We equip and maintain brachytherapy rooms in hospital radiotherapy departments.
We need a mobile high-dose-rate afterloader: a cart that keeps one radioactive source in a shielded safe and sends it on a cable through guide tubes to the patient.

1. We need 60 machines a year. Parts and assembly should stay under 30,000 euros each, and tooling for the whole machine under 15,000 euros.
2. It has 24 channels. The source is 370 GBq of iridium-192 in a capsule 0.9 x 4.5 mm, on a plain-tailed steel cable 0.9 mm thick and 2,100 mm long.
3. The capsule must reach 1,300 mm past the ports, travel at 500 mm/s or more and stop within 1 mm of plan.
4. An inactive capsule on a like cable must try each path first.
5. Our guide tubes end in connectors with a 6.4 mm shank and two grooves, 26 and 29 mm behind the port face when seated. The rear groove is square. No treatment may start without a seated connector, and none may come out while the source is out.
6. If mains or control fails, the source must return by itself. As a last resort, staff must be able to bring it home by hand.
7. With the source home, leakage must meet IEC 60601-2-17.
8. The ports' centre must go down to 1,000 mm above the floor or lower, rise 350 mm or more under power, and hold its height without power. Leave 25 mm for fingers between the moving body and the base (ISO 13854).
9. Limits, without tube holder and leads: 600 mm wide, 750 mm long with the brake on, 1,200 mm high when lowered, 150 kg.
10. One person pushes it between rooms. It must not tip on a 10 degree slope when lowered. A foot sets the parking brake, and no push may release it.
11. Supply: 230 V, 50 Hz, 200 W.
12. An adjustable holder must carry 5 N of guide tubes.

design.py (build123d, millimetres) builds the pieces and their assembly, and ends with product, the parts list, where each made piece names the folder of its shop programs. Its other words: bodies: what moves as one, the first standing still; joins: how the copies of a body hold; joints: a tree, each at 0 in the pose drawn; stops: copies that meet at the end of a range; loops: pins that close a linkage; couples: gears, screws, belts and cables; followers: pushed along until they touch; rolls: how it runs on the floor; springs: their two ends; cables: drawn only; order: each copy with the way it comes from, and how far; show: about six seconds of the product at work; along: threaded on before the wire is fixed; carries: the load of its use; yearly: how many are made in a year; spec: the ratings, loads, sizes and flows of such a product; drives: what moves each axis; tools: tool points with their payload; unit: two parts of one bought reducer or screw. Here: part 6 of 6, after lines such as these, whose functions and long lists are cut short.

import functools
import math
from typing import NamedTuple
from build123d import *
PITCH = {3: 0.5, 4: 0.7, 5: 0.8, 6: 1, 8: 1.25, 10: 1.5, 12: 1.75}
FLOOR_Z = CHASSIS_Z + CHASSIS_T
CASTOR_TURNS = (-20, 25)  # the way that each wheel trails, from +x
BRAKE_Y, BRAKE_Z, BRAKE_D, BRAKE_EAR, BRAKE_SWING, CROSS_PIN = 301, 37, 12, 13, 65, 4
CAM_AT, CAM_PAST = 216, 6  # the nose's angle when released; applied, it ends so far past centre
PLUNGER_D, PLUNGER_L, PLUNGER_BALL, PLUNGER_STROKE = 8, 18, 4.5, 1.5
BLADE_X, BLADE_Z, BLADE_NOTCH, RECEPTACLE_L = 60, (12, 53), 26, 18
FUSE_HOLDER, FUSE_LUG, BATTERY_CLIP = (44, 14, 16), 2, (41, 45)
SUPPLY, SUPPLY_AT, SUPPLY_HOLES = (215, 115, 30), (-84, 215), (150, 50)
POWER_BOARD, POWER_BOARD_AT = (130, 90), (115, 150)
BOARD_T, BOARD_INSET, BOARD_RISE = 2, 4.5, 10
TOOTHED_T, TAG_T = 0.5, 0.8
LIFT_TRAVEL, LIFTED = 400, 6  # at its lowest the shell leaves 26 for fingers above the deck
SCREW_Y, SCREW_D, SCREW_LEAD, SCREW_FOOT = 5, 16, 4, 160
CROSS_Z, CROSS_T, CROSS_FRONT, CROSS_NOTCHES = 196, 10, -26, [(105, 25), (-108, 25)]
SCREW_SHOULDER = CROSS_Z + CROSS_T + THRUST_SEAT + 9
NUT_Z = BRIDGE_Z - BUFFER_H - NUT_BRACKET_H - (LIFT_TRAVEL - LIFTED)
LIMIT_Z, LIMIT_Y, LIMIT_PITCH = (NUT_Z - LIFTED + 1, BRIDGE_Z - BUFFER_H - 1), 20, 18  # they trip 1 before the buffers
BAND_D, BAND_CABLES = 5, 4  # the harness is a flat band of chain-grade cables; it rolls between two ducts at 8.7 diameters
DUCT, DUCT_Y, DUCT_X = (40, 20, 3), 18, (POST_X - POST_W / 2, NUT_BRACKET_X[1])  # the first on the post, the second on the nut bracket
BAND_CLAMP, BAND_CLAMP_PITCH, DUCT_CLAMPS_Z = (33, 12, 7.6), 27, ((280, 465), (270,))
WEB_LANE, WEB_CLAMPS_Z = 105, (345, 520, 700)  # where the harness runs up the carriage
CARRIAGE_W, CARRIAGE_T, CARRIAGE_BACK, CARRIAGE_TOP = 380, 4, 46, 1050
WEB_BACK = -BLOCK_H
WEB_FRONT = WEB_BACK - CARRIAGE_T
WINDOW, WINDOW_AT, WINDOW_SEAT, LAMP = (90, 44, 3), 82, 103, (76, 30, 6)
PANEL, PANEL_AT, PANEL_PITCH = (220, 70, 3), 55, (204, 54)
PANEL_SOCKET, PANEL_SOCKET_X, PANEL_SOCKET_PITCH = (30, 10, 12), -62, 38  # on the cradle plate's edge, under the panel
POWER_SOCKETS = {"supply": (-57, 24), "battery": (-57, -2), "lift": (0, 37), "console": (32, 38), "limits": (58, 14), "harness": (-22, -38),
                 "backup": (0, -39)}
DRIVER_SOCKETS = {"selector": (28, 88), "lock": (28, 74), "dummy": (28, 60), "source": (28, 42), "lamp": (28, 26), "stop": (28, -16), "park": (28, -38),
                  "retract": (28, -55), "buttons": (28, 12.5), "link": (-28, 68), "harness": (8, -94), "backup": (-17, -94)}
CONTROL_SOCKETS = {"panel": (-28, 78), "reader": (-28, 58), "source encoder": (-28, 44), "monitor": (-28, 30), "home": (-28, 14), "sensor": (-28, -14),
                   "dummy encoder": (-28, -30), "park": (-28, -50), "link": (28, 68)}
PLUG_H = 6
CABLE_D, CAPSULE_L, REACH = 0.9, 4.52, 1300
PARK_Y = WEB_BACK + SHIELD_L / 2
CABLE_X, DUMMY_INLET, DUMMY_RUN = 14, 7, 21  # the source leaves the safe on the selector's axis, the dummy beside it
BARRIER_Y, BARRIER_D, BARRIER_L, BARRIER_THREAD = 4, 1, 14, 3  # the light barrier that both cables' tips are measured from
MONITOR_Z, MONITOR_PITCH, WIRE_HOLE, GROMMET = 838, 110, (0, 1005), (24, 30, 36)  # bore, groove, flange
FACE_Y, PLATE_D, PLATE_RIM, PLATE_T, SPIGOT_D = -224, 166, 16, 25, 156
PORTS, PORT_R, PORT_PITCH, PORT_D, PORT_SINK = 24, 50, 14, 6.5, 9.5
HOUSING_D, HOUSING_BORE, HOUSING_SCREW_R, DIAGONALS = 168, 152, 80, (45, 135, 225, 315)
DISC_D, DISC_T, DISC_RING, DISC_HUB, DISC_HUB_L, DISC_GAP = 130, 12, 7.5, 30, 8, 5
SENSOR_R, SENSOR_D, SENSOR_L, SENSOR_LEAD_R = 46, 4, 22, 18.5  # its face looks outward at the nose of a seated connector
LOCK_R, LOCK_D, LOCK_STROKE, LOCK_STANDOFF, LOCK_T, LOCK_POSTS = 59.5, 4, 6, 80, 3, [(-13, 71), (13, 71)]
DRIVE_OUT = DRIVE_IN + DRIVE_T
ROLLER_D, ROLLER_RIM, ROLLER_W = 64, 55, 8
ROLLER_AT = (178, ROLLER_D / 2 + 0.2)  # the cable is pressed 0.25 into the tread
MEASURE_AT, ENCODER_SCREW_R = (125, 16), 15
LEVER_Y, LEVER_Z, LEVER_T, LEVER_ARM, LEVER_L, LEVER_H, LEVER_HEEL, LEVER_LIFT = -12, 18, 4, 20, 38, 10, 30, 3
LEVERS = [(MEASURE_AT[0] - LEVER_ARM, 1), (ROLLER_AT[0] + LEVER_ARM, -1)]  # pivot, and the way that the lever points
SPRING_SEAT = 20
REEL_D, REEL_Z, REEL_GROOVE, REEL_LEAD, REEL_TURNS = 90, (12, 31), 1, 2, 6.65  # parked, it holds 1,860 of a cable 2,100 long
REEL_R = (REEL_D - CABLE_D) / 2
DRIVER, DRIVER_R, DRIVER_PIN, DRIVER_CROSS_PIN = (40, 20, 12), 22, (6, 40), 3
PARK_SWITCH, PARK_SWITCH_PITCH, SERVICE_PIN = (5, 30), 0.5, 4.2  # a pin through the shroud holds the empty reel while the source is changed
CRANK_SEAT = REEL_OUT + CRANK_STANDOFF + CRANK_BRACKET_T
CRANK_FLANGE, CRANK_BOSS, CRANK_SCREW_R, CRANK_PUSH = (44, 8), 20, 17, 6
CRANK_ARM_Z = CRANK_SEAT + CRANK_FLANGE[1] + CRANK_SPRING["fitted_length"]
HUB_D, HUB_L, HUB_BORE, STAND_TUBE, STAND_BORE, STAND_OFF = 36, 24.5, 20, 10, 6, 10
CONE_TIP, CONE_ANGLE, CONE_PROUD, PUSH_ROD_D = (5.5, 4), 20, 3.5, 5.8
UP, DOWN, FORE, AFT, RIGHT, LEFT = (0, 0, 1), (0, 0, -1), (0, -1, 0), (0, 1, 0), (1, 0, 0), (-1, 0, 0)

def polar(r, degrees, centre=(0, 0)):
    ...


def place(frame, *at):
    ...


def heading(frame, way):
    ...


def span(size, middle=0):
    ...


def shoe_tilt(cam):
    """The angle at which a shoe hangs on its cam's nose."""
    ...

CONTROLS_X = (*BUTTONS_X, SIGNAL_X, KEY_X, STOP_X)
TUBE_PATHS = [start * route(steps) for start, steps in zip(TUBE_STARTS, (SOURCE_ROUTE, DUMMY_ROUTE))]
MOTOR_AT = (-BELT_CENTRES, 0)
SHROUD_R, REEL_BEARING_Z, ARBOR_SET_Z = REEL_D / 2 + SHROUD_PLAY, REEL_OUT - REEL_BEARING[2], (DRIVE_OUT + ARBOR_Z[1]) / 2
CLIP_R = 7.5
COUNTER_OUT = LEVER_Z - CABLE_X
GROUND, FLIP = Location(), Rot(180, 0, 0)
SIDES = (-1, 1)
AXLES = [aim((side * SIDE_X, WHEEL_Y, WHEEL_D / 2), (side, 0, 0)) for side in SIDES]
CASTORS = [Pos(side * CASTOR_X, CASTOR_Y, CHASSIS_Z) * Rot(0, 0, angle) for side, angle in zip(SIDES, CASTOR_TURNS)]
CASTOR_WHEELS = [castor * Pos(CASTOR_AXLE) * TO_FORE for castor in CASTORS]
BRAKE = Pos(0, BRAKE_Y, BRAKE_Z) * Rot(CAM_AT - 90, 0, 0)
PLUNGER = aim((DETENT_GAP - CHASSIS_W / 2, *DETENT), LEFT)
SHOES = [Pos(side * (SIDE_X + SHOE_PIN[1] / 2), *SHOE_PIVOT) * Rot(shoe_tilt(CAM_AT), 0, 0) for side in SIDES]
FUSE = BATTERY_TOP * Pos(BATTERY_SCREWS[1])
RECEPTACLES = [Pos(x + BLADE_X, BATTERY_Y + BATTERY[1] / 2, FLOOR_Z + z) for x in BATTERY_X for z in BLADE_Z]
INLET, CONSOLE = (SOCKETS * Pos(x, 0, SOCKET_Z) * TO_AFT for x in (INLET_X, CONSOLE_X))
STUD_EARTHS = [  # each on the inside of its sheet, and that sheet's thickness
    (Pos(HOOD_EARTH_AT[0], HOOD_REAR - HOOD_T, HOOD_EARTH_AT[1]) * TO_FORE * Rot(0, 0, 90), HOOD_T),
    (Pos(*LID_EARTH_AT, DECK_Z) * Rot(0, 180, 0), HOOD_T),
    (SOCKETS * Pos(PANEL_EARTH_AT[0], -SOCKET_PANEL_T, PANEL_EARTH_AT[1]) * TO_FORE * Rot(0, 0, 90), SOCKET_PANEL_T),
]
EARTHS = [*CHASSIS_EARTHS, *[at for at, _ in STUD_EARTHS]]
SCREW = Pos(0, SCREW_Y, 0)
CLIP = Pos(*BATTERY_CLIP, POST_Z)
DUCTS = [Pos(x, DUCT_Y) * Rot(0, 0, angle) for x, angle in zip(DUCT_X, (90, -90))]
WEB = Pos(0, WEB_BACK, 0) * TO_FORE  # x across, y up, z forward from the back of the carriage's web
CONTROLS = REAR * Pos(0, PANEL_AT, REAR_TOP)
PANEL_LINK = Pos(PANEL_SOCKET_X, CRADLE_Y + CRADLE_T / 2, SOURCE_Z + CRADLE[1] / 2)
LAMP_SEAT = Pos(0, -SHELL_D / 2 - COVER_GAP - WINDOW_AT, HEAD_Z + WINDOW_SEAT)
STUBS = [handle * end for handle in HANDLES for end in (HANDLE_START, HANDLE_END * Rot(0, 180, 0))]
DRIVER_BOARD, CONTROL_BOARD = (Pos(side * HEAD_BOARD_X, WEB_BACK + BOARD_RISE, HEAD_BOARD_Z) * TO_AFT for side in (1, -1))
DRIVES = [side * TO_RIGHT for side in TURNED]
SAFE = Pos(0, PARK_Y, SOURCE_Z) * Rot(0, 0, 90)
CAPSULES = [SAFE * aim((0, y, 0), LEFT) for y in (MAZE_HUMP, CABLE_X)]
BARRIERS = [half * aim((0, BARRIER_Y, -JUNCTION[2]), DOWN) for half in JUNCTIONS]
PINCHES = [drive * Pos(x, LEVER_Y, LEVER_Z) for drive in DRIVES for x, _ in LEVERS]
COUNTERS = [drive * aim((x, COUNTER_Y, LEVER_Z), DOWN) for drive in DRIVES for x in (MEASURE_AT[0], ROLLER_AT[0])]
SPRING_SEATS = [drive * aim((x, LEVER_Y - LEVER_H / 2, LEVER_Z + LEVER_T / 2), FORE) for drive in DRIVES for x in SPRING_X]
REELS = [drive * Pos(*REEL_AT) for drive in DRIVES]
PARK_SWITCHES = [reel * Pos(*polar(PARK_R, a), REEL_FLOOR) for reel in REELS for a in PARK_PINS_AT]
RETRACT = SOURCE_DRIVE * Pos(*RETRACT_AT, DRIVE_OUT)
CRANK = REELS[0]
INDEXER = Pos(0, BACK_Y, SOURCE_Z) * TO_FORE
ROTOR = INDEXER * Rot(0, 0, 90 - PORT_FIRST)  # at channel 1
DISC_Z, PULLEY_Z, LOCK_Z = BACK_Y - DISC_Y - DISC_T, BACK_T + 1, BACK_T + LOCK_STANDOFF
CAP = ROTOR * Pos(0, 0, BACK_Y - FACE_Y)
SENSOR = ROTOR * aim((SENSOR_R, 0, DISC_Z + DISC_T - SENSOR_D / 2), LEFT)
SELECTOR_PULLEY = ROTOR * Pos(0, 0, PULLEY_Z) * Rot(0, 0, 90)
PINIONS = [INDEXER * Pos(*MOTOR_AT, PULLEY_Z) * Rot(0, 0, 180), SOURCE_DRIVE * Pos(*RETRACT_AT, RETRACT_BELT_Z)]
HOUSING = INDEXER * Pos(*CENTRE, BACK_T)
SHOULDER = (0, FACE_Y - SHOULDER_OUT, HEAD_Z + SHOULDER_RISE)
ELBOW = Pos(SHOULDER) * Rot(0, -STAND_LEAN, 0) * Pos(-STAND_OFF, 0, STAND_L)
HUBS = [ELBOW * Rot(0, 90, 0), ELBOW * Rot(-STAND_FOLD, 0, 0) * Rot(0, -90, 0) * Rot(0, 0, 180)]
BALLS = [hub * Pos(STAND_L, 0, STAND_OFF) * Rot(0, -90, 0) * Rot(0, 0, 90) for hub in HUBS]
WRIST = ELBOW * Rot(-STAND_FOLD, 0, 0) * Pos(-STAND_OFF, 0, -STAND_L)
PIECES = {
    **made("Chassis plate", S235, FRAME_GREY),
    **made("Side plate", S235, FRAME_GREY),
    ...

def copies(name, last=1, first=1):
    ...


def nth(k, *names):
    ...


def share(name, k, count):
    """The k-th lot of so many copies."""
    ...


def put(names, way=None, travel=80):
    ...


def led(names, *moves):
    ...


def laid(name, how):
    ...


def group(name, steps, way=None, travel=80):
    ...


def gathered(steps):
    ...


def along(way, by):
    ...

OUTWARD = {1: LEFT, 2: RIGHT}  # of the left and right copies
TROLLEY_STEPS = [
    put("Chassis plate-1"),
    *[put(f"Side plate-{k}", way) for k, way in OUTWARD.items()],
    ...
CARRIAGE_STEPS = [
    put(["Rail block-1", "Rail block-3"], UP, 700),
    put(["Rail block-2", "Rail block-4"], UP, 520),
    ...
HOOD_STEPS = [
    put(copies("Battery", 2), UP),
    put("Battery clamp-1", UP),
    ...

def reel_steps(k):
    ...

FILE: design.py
def drive_steps(k):
    """The source's drive is the first, the dummy's the second."""
    out, inward, above, below = (heading(DRIVES[k - 1], way) for way in (UP, DOWN, AFT, FORE))
    retract = [
        put(nth(1, "Retract motor", "Retract motor shaft"), out),
        put(copies("Retract motor screw", 2), inward),
        put(["Retract pulley-1", "Pinion-2"], out),
        put("Pulley set screw-2", below),
        put("Pinion set screw-2", above),
        laid("Retract belt-1", "wound"),
        put(copies("Crank standoff", 3), out, 100),
        put("Crank bracket-1", out),
        put(copies("Crank bracket screw", 3), out),
    ]
    return [
        put(f"Drive plate-{k}"),
        put(nth(k, "Cable stepper", "Cable stepper shaft"), out),
        put(share("Stepper screw", k, 4), out),
        put(nth(k, "Cable encoder", "Cable encoder shaft"), out),
        put(share("Encoder screw", k, 3), inward),
        *group(f"reel unit {k}", reel_steps(k), out),
        put(share("Reel housing screw", k, 3), out),
        *(retract if k == 1 else []),
        put([*share("Guide post", k, 2), f"Spring block-{k}"], inward),
        put(share("Guide post screw", k, 2), out),
        put(share("Spring block screw", k, 2), inward),
        *[put(f"Guide tube-{j}", FORE, 150) for j in (2 * k, 2 * k - 1)],
        *group(f"drive roller {k}", [put(f"Drive roller-{k}"), put(f"Roller tread-{k}", inward)], inward),
        put(f"Measuring roller-{k}", inward),
        put(nth(k, "Roller set screw", "Measuring set screw"), above),
        put(share("Lever spacer", k, 2), inward),
        *[step for j in (2 * k - 1, 2 * k) for step in group(f"pinch lever {j}", [put(f"Pinch lever-{j}"), put(nth(j, "Counter roller stud", "Counter roller"), inward)], inward)],
        put(share("Lever pivot", k, 2), inward),
        put(nth(k, "Measuring spring", "Pinch spring"), below),
        put(share("Pinch screw", k, 2), below),
        put(share("Tube set screw", k, 2), inward),
    ]


SAFE_STEPS = [
    put("Cradle plate-1"),
    put(copies("Cradle tie", 4), FORE),
    put(copies("Cradle screw", 4), AFT),
    *[step for k, out in ((1, RIGHT), (2, LEFT)) for step in ({"group": f"cable drive {k}", "steps": drive_steps(k)}, led(f"@cable drive {k}", along(out, 10), along(AFT, 220)))],
    put(copies("Drive screw", 4), FORE, 150),
    *group("safe", [
        put("Shield ring-1"),
        *group("core", [put("Safe core-1"), put(nth(1, "Source tube", "Dummy tube"), UP), put("Safe core lid-1", UP)], AFT, 220),
    ], FORE, 200),
    put(copies("Shield screw", 2), AFT, 220),
    put("Panel socket-1", UP),
    put(copies("Panel socket screw", 2), UP),
]

INDEXER_STEPS = [
    put("Back plate-1"),
    put(copies("Housing dowel", 2), FORE),
    *group("junction", [
        put("Junction half-1"),
        put("Junction lid-1", UP),
        *[put([f"Junction pin-{k}", f"Barrier head-{k}", *share("Junction screw", k, 2)], way) for k, way in ((1, DOWN), (2, UP))],
        put(copies("Safe dowel", 2), AFT),
    ], AFT),
    put(copies("Junction fixing screw", 2), FORE),
    put(nth(1, "Selector stepper", "Selector stepper shaft"), AFT),
    put(copies("Selector stepper screw", 4), FORE),
    put("Pinion-1", FORE),
    put("Pinion set screw-1", heading(PINIONS[0], AFT)),
    *group("selector", [
        put("Selector shaft-1"),
        led("Selector tube-1", (0, -18, 0), along(heading(ROTOR, RIGHT), 120)),
        put("Encoder ring-1", AFT),
        put("Selector pulley-1", AFT),
        put("Pulley set screw-1", heading(SELECTOR_PULLEY, AFT)),
        put(nth(1, "Rear bearing outer ring", "Rear bearing inner ring"), AFT),  # pressed by its inner ring, with the shaft's front end on the anvil
    ], FORE),
    laid("Timing belt-1", "wound"),
    put(copies("Reader standoff", 2), FORE),
    put("Encoder reader-1", FORE, 140),
    put(copies("Reader screw", 2), FORE, 140),
    *group("lock", [put("Lock carrier-1"), put(nth(1, "Lock solenoid", "Lock plunger"), AFT), put("Lock pin-1", FORE), put(copies("Lock standoff", 2), AFT)], FORE, 100),
    put(copies("Lock carrier screw", 2), AFT),
    put("Selector disc-1", FORE),
    put("Disc set screw-1", heading(ROTOR, LEFT)),
    put("Connector sensor-1", FORE),
    put(copies("Blade spacer", 2), FORE),
    put("Lock blade-1", FORE),
    put(copies("Blade screw", 2), FORE),
    put("Indexer housing-1", FORE, 160),
    put("Port plate dowel-1", FORE),
    put(copies("Housing screw", 4), AFT),
    *group("port plate", [
        put("Port plate-1"),
        put("Latch disc-1", AFT),
        put("Latch backing-1", AFT),
        put(copies("Latch screw", 4), AFT),
    ], FORE),
    *[put(f"Rim screw-{k}", heading(HOUSING, (*polar(1, angle), 0))) for k, angle in enumerate(DIAGONALS, 1)],
    put(nth(1, "Front bearing outer ring", "Front bearing inner ring"), FORE),
    put("Bearing nut-1", FORE),
    put("Centre cap-1", FORE),
    put("Cap set screw-1", heading(CAP, FORE)),
]

COVER_STEPS = [
    put("Head cover-1"),
    put(copies("Cover block", 4), AFT, 150),
    put(copies("Cover insert", 4), AFT),
    put("Bezel-1", FORE),
    put(copies("Bezel screw", 4), AFT, 150),
    put(copies("Cover standoff", 4), AFT, 160),
    *group("lamp", [put("Lamp window-1"), put("Status lamp-1", DOWN)], UP),
]

REAR_STEPS = [
    put("Rear cover-1"),
    *[put(share("Rear cover nut", k, 4), along(way, -1)) for k, way in OUTWARD.items()],
    put([*copies("Rear housing nut", 4), *copies("Rear glide", 2), "Back strip-1"], FORE),
    *group("rear housing", [put("Rear housing-1"), put(copies("Housing nut", 4), DOWN)], AFT),
    put(copies("Rear housing screw", 4), AFT, 250),
]

CRANK_STEPS = [
    *group("crank", [put("Crank housing-1"), put("Roller clutch-1", LEFT), put("Crank spindle-1", LEFT)], RIGHT),
    put(copies("Crank housing screw", 3), RIGHT),
    *[put(name, RIGHT, 50) for name in nth(1, "Crank spring", "Crank arm", "Crank washer", "Crank screw", "Crank handle")],
]

CONTROL_NAMES = [*copies("Push button", 3), "Signal lamp-1", "Key switch-1", "Emergency stop button-1"]

HEAD_STEPS = [
    *[step for k, way in OUTWARD.items() for step in (put(f"Handle bracket-{k}", way), put(share("Bracket screw", k, 2), along(way, -1)))],
    *group("safe and drives", SAFE_STEPS, AFT, 200),
    put([*copies("Indexer standoff", 4), *copies("Shell standoff", 4), "Radiation monitor-1"], FORE),
    put(copies("Monitor screw", 2), FORE),
    *group("indexer", INDEXER_STEPS, FORE),
    put(copies("Indexer screw", 4), FORE, 160),
    *[laid(name, "threaded") for name in nth(1, "Source capsule", "Dummy capsule")],
    *group("shell", [
        put("Front shell-1"),
        put(copies("Front glide", 2), AFT),
        *[put(f"Side strip-{k}", along(way, -1)) for k, way in OUTWARD.items()],
    ], FORE, 360),
    put(copies("Shell screw", 4), FORE),
    *group("head cover", COVER_STEPS, FORE, 240),
    put(copies("Cover screw", 4), AFT, 360),
    put(copies("Board standoff", 16, 5), AFT, 120),
    put(nth(1, "Driver board", "Control board"), AFT, 120),
    put(copies("Board screw", 16, 5), AFT, 120),
    *group("rear", REAR_STEPS, AFT, 300),
    *[put(share("Rear cover screw", k, 4), way) for k, way in OUTWARD.items()],
    *CRANK_STEPS,
    *group("door", [put("Service door-1"), *[put(share("Door nut", k, 3), along(way, -1)) for k, way in OUTWARD.items()]], AFT, 260),
    *[put(share("Door screw", k, 3), way) for k, way in OUTWARD.items()],
    put("Panel plug-1", UP),
    *group("panel", [put("Control panel-1"), put(CONTROL_NAMES, UP), put(copies("Panel nut", len(CONTROL_NAMES)), DOWN)], UP),
    put(copies("Panel screw", 4), UP),
    *[step for k, way in OUTWARD.items() for step in (
        *group(f"handle {k}", [
            put(f"Handle rail-{k}"),
            *[put(f"{name}-{j}", heading(STUBS[j - 1], AFT)) for j in (2 * k - 1, 2 * k) for name in ("Handle stub", "Handle cap")],
        ], way),
        put(share("Handle screw", k, 2), way),
    )],
]


def arm_steps(k):
    """The upper arm is the first, the forearm the second."""
    tip, root = heading(BALLS[k - 1], DOWN), heading(BALLS[k - 1], UP)
    stud = put(f"Ball stud-{k}", root)
    if k == 1:
        stud["turn"] = {"at": SHOULDER, "axis": heading(ELBOW, LEFT), "angle": 90}
    return [
        put(f"Stand hub-{k}"),
        put(f"Stand tube-{k}", tip),
        put(f"Socket plug-{k}", tip),
        put(f"Push rod-{k}", tip, 400),
        *group(f"ball joint {k}", [put(f"Ball socket-{k}"), stud, put(f"Ball cup-{k}", root), put(f"Cup wave washer-{k}", root)], tip),
    ]


ELBOW_AXIS = heading(ELBOW, RIGHT)
STAND_STEPS = [
    *group("forearm", arm_steps(2)),
    put("Draw bolt-1", along(ELBOW_AXIS, -1)),
    *group("upper arm", arm_steps(1), ELBOW_AXIS),
    put("Clamp cone-1", ELBOW_AXIS),
    put("Clamp bearing-1", ELBOW_AXIS),
    *[put(f"Keeper screw-{k}", heading(hub, LEFT)) for k, hub in enumerate(HUBS, 1)],
    put("Clamp knob-1", ELBOW_AXIS),
    put("Stud nut-1", AFT),
    put("Stud nut-2", heading(WRIST, DOWN)),
    *group("holder", [put("Hoop block-1"), put("Hoop-1", heading(WRIST, LEFT), 50), put("Hoop set screw-1", heading(WRIST, DOWN))], heading(WRIST, DOWN)),
]

ORDER = [*TROLLEY_STEPS, *CARRIAGE_STEPS, *HOOD_STEPS, *HEAD_STEPS, *group("stand", STAND_STEPS, FORE), put(nth(1, "Mains plug", "Console plug"), AFT)]

HANDS, CABLES = {1: "left", 2: "right"}, {1: "source", 2: "dummy"}
PINCH_NAMES = [f"{cable} {roller}" for cable in CABLES.values() for roller in ("measuring", "drive")]
PINCH_SPRINGS = [name for k in CABLES for name in nth(k, "Measuring spring", "Pinch spring")]
REEL_SHAFT_PARTS = ("Reel shaft", "Reel bearing inner ring", "Reel driver", "Driver dowel", "Driver cross pin", "Spring motor hub", "Hub set screw")
MOVING = {
    **{f"{hand} wheel": nth(k, "Wheel", "Tyre") for k, hand in HANDS.items()},
    **{f"{hand} castor": nth(k, "Castor fork", "Castor axle") for k, hand in HANDS.items()},
    **{f"{hand} castor wheel": nth(k, "Castor wheel", "Castor tyre") for k, hand in HANDS.items()},
    "brake": [*nth(1, "Brake shaft", "Brake lever", "Brake shim", "Brake pedal", "Pedal screw", "Ball plunger"), *copies("Brake cam", 2), *copies("Cross pin", 3)],
    "brake detent": ["Plunger ball-1"],
    **{f"{hand} shoe": nth(k, "Brake shoe") for k, hand in HANDS.items()},
    "lift screw": nth(1, "Lead screw", "Lift motor shaft", "Thrust bearing ring"),
    "selector": nth(1, "Selector shaft", "Selector tube", "Selector disc", "Disc set screw", "Connector sensor", "Selector pulley", "Pulley set screw",
                    "Encoder ring", "Rear bearing inner ring", "Front bearing inner ring", "Centre cap", "Cap set screw", "Lock blade")
    + [*copies("Blade spacer", 2), *copies("Blade screw", 2)],
    "selector motor": nth(1, "Selector stepper shaft", "Pinion", "Pinion set screw"),
    "lock": nth(1, "Lock plunger", "Lock pin"),
    **{f"{cable} roller": nth(k, "Cable stepper shaft", "Drive roller", "Roller tread", "Roller set screw") for k, cable in CABLES.items()},
    **{f"{cable} reel": [*nth(k, "Reel", "Anchor screw"), *share("Park pin", k, 3)[:2]] for k, cable in CABLES.items()},
    "source reel shaft": [*nth(1, *REEL_SHAFT_PARTS, "Retract pulley"), "Pulley set screw-2"],
    "dummy reel shaft": nth(2, *REEL_SHAFT_PARTS),
    **{f"{cable} encoder": nth(k, "Cable encoder shaft", "Measuring roller", "Measuring set screw") for k, cable in CABLES.items()},
    **{f"{name} pinch": nth(k, "Pinch lever", "Counter roller stud") for k, name in enumerate(PINCH_NAMES, 1)},
    **{f"{name} counter roller": nth(k, "Counter roller") for k, name in enumerate(PINCH_NAMES, 1)},
    "retract motor": ["Retract motor shaft-1", *nth(2, "Pinion", "Pinion set screw")],
    "crank": nth(1, "Crank spindle", "Crank arm", "Crank washer", "Crank screw", "Crank handle"),
    "upper arm": nth(1, "Stand hub", "Stand tube", "Push rod", "Socket plug", "Ball socket", "Ball cup", "Cup wave washer", "Keeper screw", "Clamp cone", "Clamp bearing"),
    "forearm": [*nth(2, "Stand hub", "Stand tube", "Push rod", "Socket plug", "Ball socket", "Ball cup", "Cup wave washer", "Keeper screw"), "Draw bolt-1"],
    "knob": ["Clamp knob-1"],
    "holder": [*nth(2, "Ball stud", "Stud nut"), *nth(1, "Hoop block", "Hoop", "Hoop set screw")],
}
CARRIED = [*gathered(CARRIAGE_STEPS + HEAD_STEPS + STAND_STEPS), *nth(1, "Lead screw nut", "Nut bracket", "Carriage duct"), *copies("Nut screw", 4),
           *share("Duct screw", 2, 2), "Band clamp-3", *share("Band clamp screw", 3, 2)]
HEAD = [name for name in CARRIED if not any(name in body for body in MOVING.values())]


def joined(how, host, *names):
    return [[name, host, how] for name in names]


# All screws, studs and standoffs are set with medium thread lock, except those of the covers, those in plastics and those that carry earth.
JOINS = [
    *joined("weld", "Chassis plate-1", *copies("Side plate", 2)),
    *[join for plate in nth(1, "Column foot", "Cross plate", "Bridge") for join in joined("weld", plate, *copies("Column post", 2))],
    *joined("weld", "Hood-1", *copies("Hood cheek", 2)),
    *[join for k in HANDS for join in joined("weld", f"Handle rail-{k}", *share("Handle stub", k, 2))],
    *[[f"Stand tube-{k}", f"{name}-{k}", "solder"] for k in HANDS for name in ("Stand hub", "Socket plug")],  # silver brazed by torch, each plug set to its push rod
    *joined("press", "Side plate-1", "Brake stop pin-1"),  # m6 in H7 is only a light drive fit, so it is set with retaining compound
    *joined("press", "Brake shaft-1", *copies("Cross pin", 3)),  # m6 in H7, set with retaining compound

    *joined("press", "Hood-1", *copies("Hood stud", 4), "Earth stud-1", *copies("Hatch nut", 2), *copies("Lid nut", 4)),
    *joined("press", "Sleeve back-1", *copies("Sleeve nut", 4)),
    *joined("press", "Rear cover-1", *copies("Rear cover nut", 8), *copies("Rear housing nut", 4)),
    *joined("glue", "Head cover-1", *copies("Cover block", 4)),
    *[[*nth(k, "Cover insert", "Cover block"), "press"] for k in range(1, 5)],  # knurled, and sunk in hot
    *joined("press", "Rear housing-1", *copies("Housing nut", 4)),
    *joined("press", "Service door-1", *copies("Door nut", 6)),
    ["Earth stud-2", "Deck lid-1", "press"],
    ["Earth stud-3", "Socket panel-1", "press"],
    # The dowels too are m6 in H7, and set with retaining compound
    *joined("press", "Back plate-1", *copies("Housing dowel", 2)),
    ["Port plate dowel-1", "Indexer housing-1", "press"],
    *joined("press", "Junction half-1", "Junction pin-1", *copies("Safe dowel", 2)),
    ["Junction pin-2", "Junction lid-1", "press"],
    *[[*nth(k, *pair), "press"] for k in CABLES for pair in (
        ("Driver dowel", "Reel driver"), ("Driver cross pin", "Reel shaft"), ("Reel bearing outer ring", "Reel housing"), ("Reel bearing inner ring", "Reel shaft"),
    )],
    *[[name, f"{host}-{k}", "press"] for k in CABLES for name, host in zip(share("Park pin", k, 3), ("Reel", "Reel", "Reel housing"))],
    *[join for k in HANDS for join in joined("press", f"Battery-{k}", *share("Battery receptacle", k, 2))],
    ["Panel plug-1", "Panel socket-1", "press"],
    *[[*nth(k, "Handle cap", "Handle stub"), "press"] for k in range(1, 5)],
    *[[*nth(1, *pair), "press"] for pair in (
        ("Steady bush", "Steady"), ("Thrust bearing ring", "Lead screw"), ("Roller clutch", "Crank housing"),
        ("Rear bearing inner ring", "Selector shaft"),
    )],
    *[[*nth(1, *pair), "glue"] for pair in (
        ("Lamp window", "Head cover"), ("Status lamp", "Lamp window"), ("Selector tube", "Selector shaft"), ("Selector tube", "Selector disc"),
        ("Connector sensor", "Selector disc"), ("Encoder ring", "Selector shaft"), ("Lock pin", "Lock plunger"),
    )],
    *[[*nth(k, "Roller tread", "Drive roller"), "glue"] for k in CABLES],
    *joined("glue", "Front shell-1", *copies("Front glide", 2), *copies("Side strip", 2)),
    *joined("glue", "Rear cover-1", *copies("Rear glide", 2), "Back strip-1"),
    ["Mains inlet-1", "Socket panel-1", "snap"],
    ["Mains plug-1", "Mains inlet-1", "press"],  # only its contacts grip, and it pulls out by hand
]


def joint(name, kind, on, frame, way, reach=None, moves=None, **more):
    return {"name": name, "type": kind, "on": on, "moves": moves or name, "at": place(frame, 0, 0, 0), "axis": heading(frame, way), **({"range": reach} if reach else {}), **more}


FEED = math.pi * ROLLER_D / 360  # mm of cable for each degree of a drive roller
SOURCE_TURN = round((PARK_Y - FACE_Y + 19 + REACH) / FEED)  # the bends add 19 to the way out
DUMMY_TURN = SOURCE_TURN + round(10 / FEED)  # the dummy runs 10 further
REEL_RATIO, REEL_TURN = ROLLER_D / 2 / REEL_R, round(360 * REEL_TURNS)  # one wrap stays on in a treatment; only a change of source empties the reel
LOOSENED = {"knob": 180}
SHOE_SWING = round(shoe_tilt(CAM_AT) - shoe_tilt(CAM_AT - BRAKE_SWING + CAM_PAST), 1)

JOINTS = [
    *[joint(f"{hand} wheel", "hinge", "trolley", AXLES[k - 1], UP) for k, hand in HANDS.items()],
    *[joint(f"{hand} castor", "hinge", "trolley", CASTORS[k - 1], UP) for k, hand in HANDS.items()],
    *[joint(f"{hand} castor wheel", "hinge", f"{hand} castor", CASTOR_WHEELS[k - 1], UP) for k, hand in HANDS.items()],
    joint("brake", "hinge", "trolley", BRAKE, LEFT, [0, BRAKE_SWING], holds_by=nth(1, "Brake cam", "Brake shoe")),
    joint("brake detent", "slide", "brake", PLUNGER, DOWN, [0, PLUNGER_STROKE]),
    *[joint(f"{hand} shoe", "hinge", "trolley", SHOES[k - 1], LEFT, [0, SHOE_SWING]) for k, hand in HANDS.items()],
    joint("lift", "slide", "trolley", SCREW * Pos(0, 0, NUT_Z), UP, [-LIFTED, LIFT_TRAVEL - LIFTED], "head"),
    joint("lift screw", "hinge", "trolley", SCREW * Pos(0, 0, SCREW_SHOULDER), UP),
    joint("lock", "slide", "head", INDEXER * Pos(0, LOCK_R, LOCK_Z), UP, [0, LOCK_STROKE]),  # without current its spring draws the pin
    joint("selector", "hinge", "head", INDEXER, DOWN, [0, PORT_PITCH * (PORTS - 1)]),
    joint("selector motor", "hinge", "head", PINIONS[0], DOWN),
    *[joint(cable, "hinge", "head", DRIVES[k - 1] * Pos(*ROLLER_AT, CABLE_X), DOWN, [0, turn], f"{cable} roller") for (k, cable), turn in zip(CABLES.items(), (SOURCE_TURN, DUMMY_TURN))],
    *[joint(f"{cable} reel", "screw", "head", REELS[k - 1] * Pos(0, 0, REEL_Z[0]), UP, [0, REEL_TURN], pitch=-REEL_LEAD) for k, cable in CABLES.items()],
    *[joint(f"{cable} reel shaft", "hinge", "head", REELS[k - 1] * Pos(0, 0, REEL_BEARING_Z), UP) for k, cable in CABLES.items()],
    *[joint(f"{cable} encoder", "hinge", "head", DRIVES[k - 1] * Pos(*MEASURE_AT, CABLE_X), DOWN) for k, cable in CABLES.items()],
    # At 0 each pinch lever rests on its cable
    *[joint(f"{name} pinch", "hinge", "head", at, (0, 0, -way), [0, LEVER_LIFT]) for name, at, (_, way) in zip(PINCH_NAMES, PINCHES, 2 * LEVERS)],
    *[joint(f"{name} counter roller", "hinge", f"{name} pinch", at * Pos(0, 0, COUNTER_OUT), UP) for name, at in zip(PINCH_NAMES, COUNTERS)],
    joint("retract motor", "hinge", "head", PINIONS[1], DOWN),
    # Pushed in, the crank takes the reel's shaft by its tang and winds the source home; its clutch bars the other way
    joint("crank", "turn-slide", "head", CRANK * Pos(0, 0, CRANK_SEAT), DOWN, {"slide": [0, CRANK_PUSH], "turn": [0, REEL_TURN]}),
    joint("knob", "screw", "forearm", HUBS[0] * Pos(0, 0, HUB_L + CONE_PROUD), UP, [0, 360 * 14 / PITCH[8]], pitch=PITCH[8], comes_out=True),
    joint("shoulder", "ball", "head", Pos(SHOULDER), FORE, {"tilt": [-1, 1], "lean": [-135, 0], "turn": [-180, 180]}, "upper arm", after={**LOOSENED, "elbow": 90}, holds_by=nth(1, "Ball socket", "Ball stud")),
    joint("elbow", "hinge", "upper arm", ELBOW, LEFT, [0, 294], "forearm", after=LOOSENED, holds_by=copies("Stand hub", 2)),
    joint("wrist", "ball", "forearm", WRIST, DOWN, {"tilt": [-90, 90], "lean": [-5, 5], "turn": [-180, 180]}, "holder", after={**LOOSENED, "elbow": 90}, holds_by=nth(2, "Ball cup", "Ball stud")),
]


def lead(d, colour, *way):
    """A cable through points, each corner rounded; a name among the points is the body that carries those after it."""
    marks = []
    for item in way:
        if isinstance(item, str):
            body = item
        else:
            marks.append((body, Vector(*item)))
    through = []
    for k, (body, at) in enumerate(marks):
        legs = [(sign, sign * (marks[k + sign][1] - at)) for sign in (-1, 1) if 0 <= k + sign < len(marks)]
        reach = min(4 * d, *[0.49 * leg.length for _, leg in legs]) if len(legs) == 2 else 0
        through += [[body, place(GROUND, *(at + sign * reach * leg.normalized())), place(GROUND, *leg.normalized())] for sign, leg in legs]
    return {"d": d, "finish": f"{colour} rubber", "through": through}


def twin(body, *points):
    """A red and a black wire, side by side."""
    return [lead(1.5, colour, body, *[tuple(Vector(at) + side * Vector(0.5, 0.8, 0.8)) for at in points]) for side, colour in zip(SIDES, ("red", "black"))]


def power(socket, rise, aside=0):
    """From a height down into a socket of the power board."""
    x, y = POWER_SOCKETS[socket]
    return [place(Pos(*POWER_BOARD_AT, FLOOR_Z + BOARD_RISE), x, y + aside, z) for z in (rise, PLUG_H)]


def driver(socket, rise, aside=0):
    x, y = DRIVER_SOCKETS[socket]
    return [place(DRIVER_BOARD, x, y + aside, z) for z in (rise, PLUG_H)]


def control(socket, rise, aside=0):
    x, y = CONTROL_SOCKETS[socket]
    return [place(CONTROL_BOARD, x, y + aside, z) for z in (rise, PLUG_H)]


def through_web(k, y):
    """The k-th of six leads through the hole in the carriage, from its front to a lane behind."""
    x, z = polar(8, 60 * k, WIRE_HOLE)
    return [(x, WEB_FRONT - 14, z), (x, y, z)]


def source_cable(k):
    """From the capsule through the safe and both nips, and round the reel to its anchor."""
    path = SAFE * TUBE_PATHS[k]
    park = path.param_at_point(CAPSULES[k].position) + CAPSULE_L / 2 / path.length
    points = [path @ (park + (1 - park) * j / 24) for j in range(25)]
    nip = len(points)
    points += [(DRIVES[k] * Pos(ROLLER_AT[0], 0, CABLE_X)).position, (REELS[k] * Pos(-2, REEL_R, CABLE_X)).position]
    for turns in [0, 0.007, *[j / 20 for j in range(1, round(20 * REEL_TURNS) + 1)]]:
        points.append((REELS[k] * Pos(*polar(REEL_R, 90 - 360 * turns), CABLE_X + REEL_LEAD * turns)).position)
    ways = [b - a for a, b in zip([points[0], *points], [*points[1:], points[-1]])]
    held = {nip: f"{CABLES[k + 1]} roller", len(points) - 1: f"{CABLES[k + 1]} reel"}
    through = [[held.get(j, "head"), place(GROUND, *at), place(GROUND, *way.normalized())] for j, (at, way) in enumerate(zip(points, ways))]
    return {"d": CABLE_D, "finish": "steel", "through": through}


def blade(k, out):
    """From a battery's receptacle to a lane behind it."""
    return [place(RECEPTACLES[k], 0, y, 0) for y in (RECEPTACLE_L, RECEPTACLE_L + out)]


def earth(k, *way):
    """From a tag of its own on the chassis, straight up."""
    x, y, z = place(EARTHS[k], -14, 0, TOOTHED_T + 4)
    return lead(2.5, "#9bb52a", "trolley", (x, y, z), (x, y, way[0][2]), *way)


def tag(k, out):
    """Along its barrel into the tag on the k-th stud."""
    return [place(STUD_EARTHS[k][0], -x, 0, TOOTHED_T + 2) for x in (18 + out, 18)]


def park_lead(k):
    """Out of the k-th park switch, and forward past the end of the stepper."""
    switch, lane = PARK_SWITCHES[k], 44 + 4 * (k % 2)
    return [place(switch, 0, 0, PARK_SWITCH[1]), place(switch, 0, 0, lane), place(switch, -55, -4, lane), place(switch, -100, -4, lane + 34)]


def panel_lead(k, x):
    """With a loop that lets the panel be lifted for its plug."""
    foot, (lane, y, top) = place(CONTROLS, x, 0, PANEL[2] - 38), place(PANEL_LINK, 2 * k - 7, 0, PANEL_SOCKET[2] + 8)
    low, back = foot[2] - 9, foot[1] + 30 + 4 * k
    return lead(2, "grey", "head", foot, (x, foot[1], low), (x, back, low), (lane, back, top + 18), (lane, y, top + 18), (lane, y, top))


def harness(k):
    """The k-th cable of the band, from the power board over the standing loop to the driver board. The last is the batteries' own."""
    socket, aside = ("harness", 6 * (k - 1)) if k < BAND_CABLES - 1 else ("backup", 0)
    start = Vector(power(socket, 0)[1]) + Vector(aside, 0)
    end = Vector(place(DRIVER_BOARD, *DRIVER_SOCKETS[socket], BOARD_T + 5)) + Vector(aside, 0)
    off, rise, dip = BAND_D * (k - (BAND_CABLES - 1) / 2), 150 + 6 * k, 226 + BAND_D * k
    y, notch, lane = DUCT_Y + off, (CROSS_NOTCHES[0][0], CROSS_NOTCHES[0][1] + 4 + off), WEB_BACK + BAND_D / 2
    fixed, moving = (place(duct, 0, DUCT[2] + BAND_D / 2, 0)[0] for duct in DUCTS)
    clamp = DUCT_CLAMPS_Z[1][0] + BAND_CLAMP[1] / 2
    bend = clamp + LIFT_TRAVEL / 2 + 10
    cable = lead(BAND_D, "grey", "trolley", start, (start.X, start.Y, rise), (*notch, rise), (*notch, 218), (fixed, y, 252), (fixed, y, bend))
    cable["through"] += [["trolley", [(fixed + moving) / 2, y, bend + (fixed - moving) / 2], list(LEFT)], ["trolley", [moving, y, bend], list(DOWN)]]
    cable["through"] += lead(BAND_D, "grey", "head", (moving, y, clamp), (moving, y, dip), (WEB_LANE + off, lane, dip), (WEB_LANE + off, lane, 730 - 2 * k),
                             (end.X, lane, 770), (end.X, lane, 798), (end.X, end.Y, 822), end)["through"]
    return cable


STRIP_X, STRIP_Z = SUPPLY_AT[0] + SUPPLY[0] / 2 - 7, FLOOR_Z + 16
INLET_PINS = [place(INLET, x, 0, -28) for x in (14, 0, -14)]
FUSE_ENDS = [[place(FUSE, side * x, 8 + FUSE_HOLDER[1] / 2, FUSE_HOLDER[2] / 2) for x in (FUSE_HOLDER[0] / 2, out)] for side, out in zip(SIDES, (45, 110))]
CLIP_LANE = [[place(CLIP, x, y, CLIP_R) for y in (-95, 45)] for x in span(5)]
SPIRAL_Z, SPIRAL = 43, [(24 + 4 * k, 90 + 45 * k) for k in range(7)]  # slack in the connector sensor's lead

# Rails: mains 230 V, 1 A, from the fused and switched inlet to the supply. RAIL, by diodes from the supply (27.6 V, limited to 5.7 A, fused 10 A) or, fused 5 A, from the
#   two batteries (24 V, 15 A in the link between them). A relay takes the batteries off 15 s after the mains has gone, unless the source is out.
#   +24V, 4 A, for the head, from RAIL. BACKUP, 2 A, from the batteries ahead of RAIL's fuse, with its own plugs, cable and return.
#   RESCUE, for retraction, lock, warning lamp and buzzer, by diodes from BACKUP or, fused 2 A, from +24V; the park switches have a second such pair.
#   5 V, 1 A, from the converter on the driver board. Sensors, lamp, lock, stop chain and console have resettable fuses.
#   Before each treatment the controller reads BACKUP, RESCUE and the batteries' voltage across a test load, and it starts none without mains.
# Earth: inlet, supply, hood, deck lid and socket panel each have a wire to a screw of their own on the chassis.
# Lift motor (5 A, from the supply only): two reversing relays on the power board. Each coil's current runs from the park switches through its button's
#   own contact and its limit switch, and needs stop button and key. A third relay in series with both needs the controller and its watchdog.
# Cable steppers (1.4 A), selector stepper (1 A): a driver module each on the driver board, with its own enable and a fault line.
# Lock solenoid (0.25 A): MOSFETs there. It locks only with current: while the source is out, or for the controller while the steppers have power.
#   The controller proves the lock by nudging the selector against it and reading the ring encoder.
# Stop button (two contacts), key and door contact: in series with the coils of two force-guided relays, whose contacts lie in series before the steppers.
#   The watchdog drops the first, a second timer the second, which pulls in again with the source parked or on a reset from the console.
#   Either, dropped, feeds the retract motor (0.5 A) from RESCUE, in pulls that repeat until both park switches report the reel at its seat.
#   A broken lead reads "source out". The key's third position holds the retraction off for a change of source, unless the stop button is pressed.
# Source out: either park switch, or the radiation monitor, lights the amber status lamp and, with a relay dropped, sounds a buzzer.
#   The green lamp and a second buzzer are the controller's.
# Encoders, light barrier, dummy's park switches, connector sensor, radiation monitor, buttons and key: inputs of the control board, each by its own lead.
# Console and door contact: RS-485 and a loop in the console lead, through the power board, the harness and the link between the head's boards.
CABLE_LIST = [
    source_cable(0),
    source_cable(1),
    lead(8, "black", "trolley", place(INLET, 9, 0, 32), (89, 365, 144), (300, 335, 140), (392, 250, 80), (372, 40, 4), (440, 90, 4), (497, 277, 4), (698, 468, 4)),
    lead(8, "#8b8880", "trolley", place(CONSOLE, 0, 0, 36), (155, 355, 144), (320, 335, 152), (410, 250, 85), (392, 70, 12), (432, 130, 12), (490, 284, 4), (692, 476, 4)),
    *[lead(2.5, colour, "trolley", at, (at[0], y, at[2]), (STRIP_X, y, at[2]), (STRIP_X, y, STRIP_Z)) for colour, at, y in (("brown", INLET_PINS[0], 242), ("blue", INLET_PINS[2], 228))],
    earth(0, (STRIP_X, 212, 146), (STRIP_X, 212, STRIP_Z)),
    earth(1, *tag(0, 27)),
    earth(2, (150, 212, 180), (150, 200, 215), *tag(1, 40)),
    earth(3, INLET_PINS[1]),
    earth(4, (105, 236, 124), *tag(2, 16)),
    *[lead(3, colour, "trolley", (STRIP_X, y, STRIP_Z), (STRIP_X, y, 148), *power("supply", 30, aside)) for colour, y, aside in (("red", 182, 2.5), ("black", 170, -2.5))],
    lead(3, "red", "trolley", *blade(1, 14), (-45, -48, 182), *FUSE_ENDS[0][::-1]),
    lead(3, "red", "trolley", *blade(2, 10), (110, -50, 124), (110, -50, 182), *FUSE_ENDS[1][::-1]),
    lead(3, "black", "trolley", *blade(0, 10), *CLIP_LANE[0], (40, 125, 148), *power("battery", 30, 2.5)),
    lead(3, "red", "trolley", *blade(3, 14), (70, -48, 150), *CLIP_LANE[1], (50, 120, 148), *power("battery", 30, -2.5)),
    lead(6, "black", "trolley", (-32, SCREW_Y + 145, CROSS_Z - 32), (-32, 187, CROSS_Z - 32), *power("lift", 46)),
    lead(6, "grey", "trolley", place(CONSOLE, 0, 0, -16), (155, 235, 150), *power("console", 36)),
    *[lead(3, "black", "trolley", (-125, LIMIT_Y + 8, z), (-125, y, z), (-125, y, 300), (x, 25, 240), (x, 25, 175), (x, 75, 175), (x, 110, 210), (150, 125, 210), *power("limits", 50, aside))
      for z, y, x, aside in zip(LIMIT_Z, (40, 45), span(6, CROSS_NOTCHES[1][0]), (-2.5, 2.5))],
    *map(harness, range(BAND_CABLES)),
    lead(7, "grey", "head", *driver("link", 55)[::-1], (120, 35, 1035), (-120, 35, 1035), *control("link", 55)),
    lead(4, "black", "head", place(DRIVES[0], ROLLER_AT[0] - 28.2, 45, 80), (80, 125, 955), *driver("source", 145)),
    lead(4, "black", "head", place(DRIVES[1], ROLLER_AT[0] - 28.2, 45, 80), (-80, 135, 865), (-106, 112, 865), (-106, 112, 1000), (-106, 45, 1000), (90, 45, 1000), *driver("dummy", 65)),
    *twin("head", place(RETRACT, -18, 0, 50), (84, 216, 945), (84, 216, 900), (84, 185, 900), *driver("retract", 170)),
    lead(4, "black", "head", place(INDEXER, MOTOR_AT[0], 21.15, -28), (MOTOR_AT[0], -51, 990), *through_web(3, 10), *driver("selector", 30)),
    *twin("head", place(INDEXER, 9.5, LOCK_R, 56), place(INDEXER, 37, 48, 56), place(INDEXER, 37, 48, -28), *through_web(5, 2), *driver("lock", 22)),
    lead(4, "grey", "head", place(DRIVES[0], *MEASURE_AT, DRIVE_OUT + 35), (106, 125, 926), (106, 35, 926), (106, 35, 1010), (-112, 35, 1010), *control("source encoder", 55)),
    lead(4, "grey", "head", place(DRIVES[1], *MEASURE_AT, DRIVE_OUT + 35), *control("dummy encoder", 145)),
    lead(3, "grey", "head", place(INDEXER, 27, 11, 32), place(INDEXER, 43, 42, 32), place(INDEXER, 43, 42, -20), (35, -50, 1005), *through_web(0, 18), (-100, 18, 1000), *control("reader", 38)),
    lead(1.5, "grey", "selector", place(SENSOR, 0, 0, SENSOR_L), place(SENSOR, 0, 0, SENSOR_R - SENSOR_LEAD_R), place(ROTOR, SENSOR_LEAD_R, 0, 90), place(ROTOR, 0, -12, 76),
         place(ROTOR, 0, -12, SPIRAL_Z), place(ROTOR, 14, -12, SPIRAL_Z), "head", *[place(INDEXER, *polar(r, angle), SPIRAL_Z) for r, angle in SPIRAL],
         place(INDEXER, 43, 48, SPIRAL_Z), place(INDEXER, 43, 48, -14), (25, -50, 1012), *through_web(1, 24), (-120, 24, 1012), (-120, 24, 930), *control("sensor", 44)),
    lead(3, "grey", "head", place(WEB, -45, MONITOR_Z, CARRIAGE_T + 10), (-56, -44, MONITOR_Z), (-64, -44, 852), (-108, -44, 852), (-108, -46, 989), (-20, -48, 989), *through_web(4, 5),
         (-104, 5, 998), (-104, 12, 960), *control("monitor", 32)),
    *twin("head", place(LAMP_SEAT, -30, 0, -LAMP[2]), (-30, LAMP_SEAT.position.Y, 1004), (-30, -52, 1004), *through_web(2, 14), (96, 14, 1012), (96, 14, 975), *driver("lamp", 34)),
    lead(1.5, "black", "head", place(BARRIERS[1], 0, 0, BARRIER_L - BARRIER_THREAD), (0, -75, 955), (-1, -50, 975), (-1, -50, 1005), (-1, 28, 1005), (-98, 28, 1005), (-98, 28, 960),
         *control("home", 48, 2)),
    lead(1.5, "black", "head", place(BARRIERS[0], 0, 0, BARRIER_L - BARRIER_THREAD), (0, -75, 878), (32, -70, 878), (32, -70, 950), (1, -50, 975), (1, -50, 1005), (1, 31, 1005),
         (-98, 31, 1005), (-98, 31, 956), *control("home", 51, -2)),
    *[lead(2.5, "black", "head", *park_lead(k), (110 + 4 * k, 45, 850 - 4 * k), (110 + 4 * k, 45, 885), *driver("park", 65, aside)) for k, aside in enumerate((3, -3))],
    *[lead(2.5, "black", "head", *park_lead(k + 2), (-112 - 4 * k, 100, 905), *control("park", 120, aside)) for k, aside in enumerate((-3, 3))],
    *[panel_lead(k, x) for k, x in enumerate(CONTROLS_X)],
    lead(4, "grey", "head", place(PANEL_LINK, -6, -PANEL_SOCKET[1] / 2, 4), (-68, 50, 979), *control("panel", 70)),
    lead(4, "grey", "head", place(PANEL_LINK, 6, -PANEL_SOCKET[1] / 2, 4), (-56, 43, 979), (-30, 43, 989), (118, 43, 989), (118, 43, 940), *driver("stop", 63)),
    lead(4, "grey", "head", place(PANEL_LINK, 11, -PANEL_SOCKET[1] / 2, 4), (-51, 50, 979), (-30, 50, 991), (117, 50, 991), (117, 50, 965), *driver("buttons", 70)),
]

product = {
    "name": "Mobile brachytherapy afterloader",
    "yearly": 60,
    "pieces": PIECES,
    "bodies": {"trolley": ["Chassis plate-1"], "head": HEAD, **MOVING},
    "joins": JOINS,
    "joints": JOINTS,
    "stops": [
        *[{"joint": "brake", "at": at, "between": nth(1, "Brake lever", "Brake stop pin")} for at in (0, BRAKE_SWING)],
        {"joint": "lift", "at": -LIFTED, "between": ["Carriage-1", "Buffer-1"]},
        {"joint": "lift", "at": LIFT_TRAVEL - LIFTED, "between": ["Nut bracket-1", "Buffer-2"]},
        *[{"joint": "lock", "at": at, "between": nth(1, "Lock plunger", "Lock solenoid")} for at in (0, LOCK_STROKE)],
        *[{"joint": f"{cable} reel", "at": 0, "between": share("Park pin", k, 3)[::2]} for k, cable in CABLES.items()],
        *[{"joint": f"{name} pinch", "at": LEVER_LIFT, "between": [f"Pinch lever-{k}", f"Spring block-{(k + 1) // 2}"]} for k, name in enumerate(PINCH_NAMES, 1)],
    ],
    "loops": [{"type": "slot", "between": [f"{cable} reel", f"{cable} reel shaft"], "at": place(REELS[k - 1], DRIVER_R, 0, sum(REEL_Z) / 2),
               "axis": heading(REELS[k - 1], RIGHT), "along": heading(REELS[k - 1], UP)} for k, cable in CABLES.items()],
    "couples": [
        {"follows": "lift screw", "drive": "lift", "ratio": -360 / SCREW_LEAD, "between": nth(1, "Lead screw", "Lead screw nut"), "unit": True},
        {"follows": "selector motor", "drive": "selector", "between": nth(1, "Pinion", "Selector pulley"), "belt": "Timing belt-1"},
        *[{"follows": f"{cable} reel", "drive": cable, "ratio": REEL_RATIO, "cable": True} for k, cable in CABLES.items()],
        {"follows": "retract motor", "drive": "source reel shaft", "between": ["Pinion-2", "Retract pulley-1"], "belt": "Retract belt-1"},
    ],
    "followers": [
        *[{"joint": f"{hand} shoe", "between": nth(k, "Brake shoe", "Brake cam"), "toward": -1} for k, hand in HANDS.items()],
        {"joint": "brake detent", "between": nth(1, "Plunger ball", "Side plate"), "toward": -1},
    ],
    "springs": [
        *[{"copy": spring, "from": ["head", place(seat, 0, 0, SPRING_SEAT)], "to": [f"{name} pinch", place(seat, 0, 0, 0)]}
          for spring, name, seat in zip(PINCH_SPRINGS, PINCH_NAMES, SPRING_SEATS)],
        {"copy": "Crank spring-1", "from": ["head", place(CRANK, 0, 0, CRANK_SEAT + CRANK_FLANGE[1])], "to": ["crank", place(CRANK, 0, 0, CRANK_ARM_Z)]},
    ],
    "rolls": {"along": [0, -1, 0], "wheels": [[f"{hand} wheel", f"Tyre-{k}"] for k, hand in HANDS.items()] + [[f"{hand} castor wheel", f"Castor tyre-{k}"] for k, hand in HANDS.items()]},
    "drives": [
        {"joint": "lift", "by": nth(1, "Lift motor", "Lift motor shaft"), "rated": 1600, "peak": 2000, "speed": 15, "brake": True},
        {"joint": "selector", "by": nth(1, "Selector stepper", "Selector stepper shaft"), "rated": 0.6, "peak": 1, "speed": 240},
        *[{"joint": cable, "by": nth(k, "Cable stepper", "Cable stepper shaft"), "rated": 0.5, "peak": 0.9, "speed": round(600 / FEED)} for k, cable in CABLES.items()],
        {"joint": "lock", "by": nth(1, "Lock solenoid", "Lock plunger"), "rated": 5, "peak": 8, "speed": 100},
    ],
    "tools": [{"on": "Selector tube-1", "at": place(ROTOR, PORT_R, 0, DISC_Z + DISC_RING), "payload_kg": 0.01}],  # the source and 1300 of its cable
    "carries": [{"on": ["Hoop-1"], "newtons": 5}],  # its share of 24 guide tubes
    "cables": CABLE_LIST,
    "order": ORDER,
    "show": [
        {"move": {"roll": 250, **{f"{hand} castor": 90 - CASTOR_TURNS[k - 1] for k, hand in HANDS.items()}}, "seconds": 0.7},
        {"move": {"brake": BRAKE_SWING, "lift": 250}, "seconds": 1.2},
        {"move": {"knob": 180}, "seconds": 0.3},
        {"move": {"elbow": 100}, "seconds": 0.8},
        {"move": {"knob": 0}, "seconds": 0.3},
        {"move": {"selector": 12 * PORT_PITCH}, "seconds": 0.8},
        {"move": {"lock": LOCK_STROKE}, "seconds": 0.2},
        {"move": {"dummy": DUMMY_TURN}, "seconds": 0.6},
        {"move": {"dummy": 0}, "seconds": 0.6},
        {"move": {"source": SOURCE_TURN}, "seconds": 0.6},
        {"move": {"source": 0}, "seconds": 0.6},
        {"move": {"lock": 0}, "seconds": 0.2},
    ],
    "spec": {"grams": 130000, "volts": 230, "watts": 200},
}
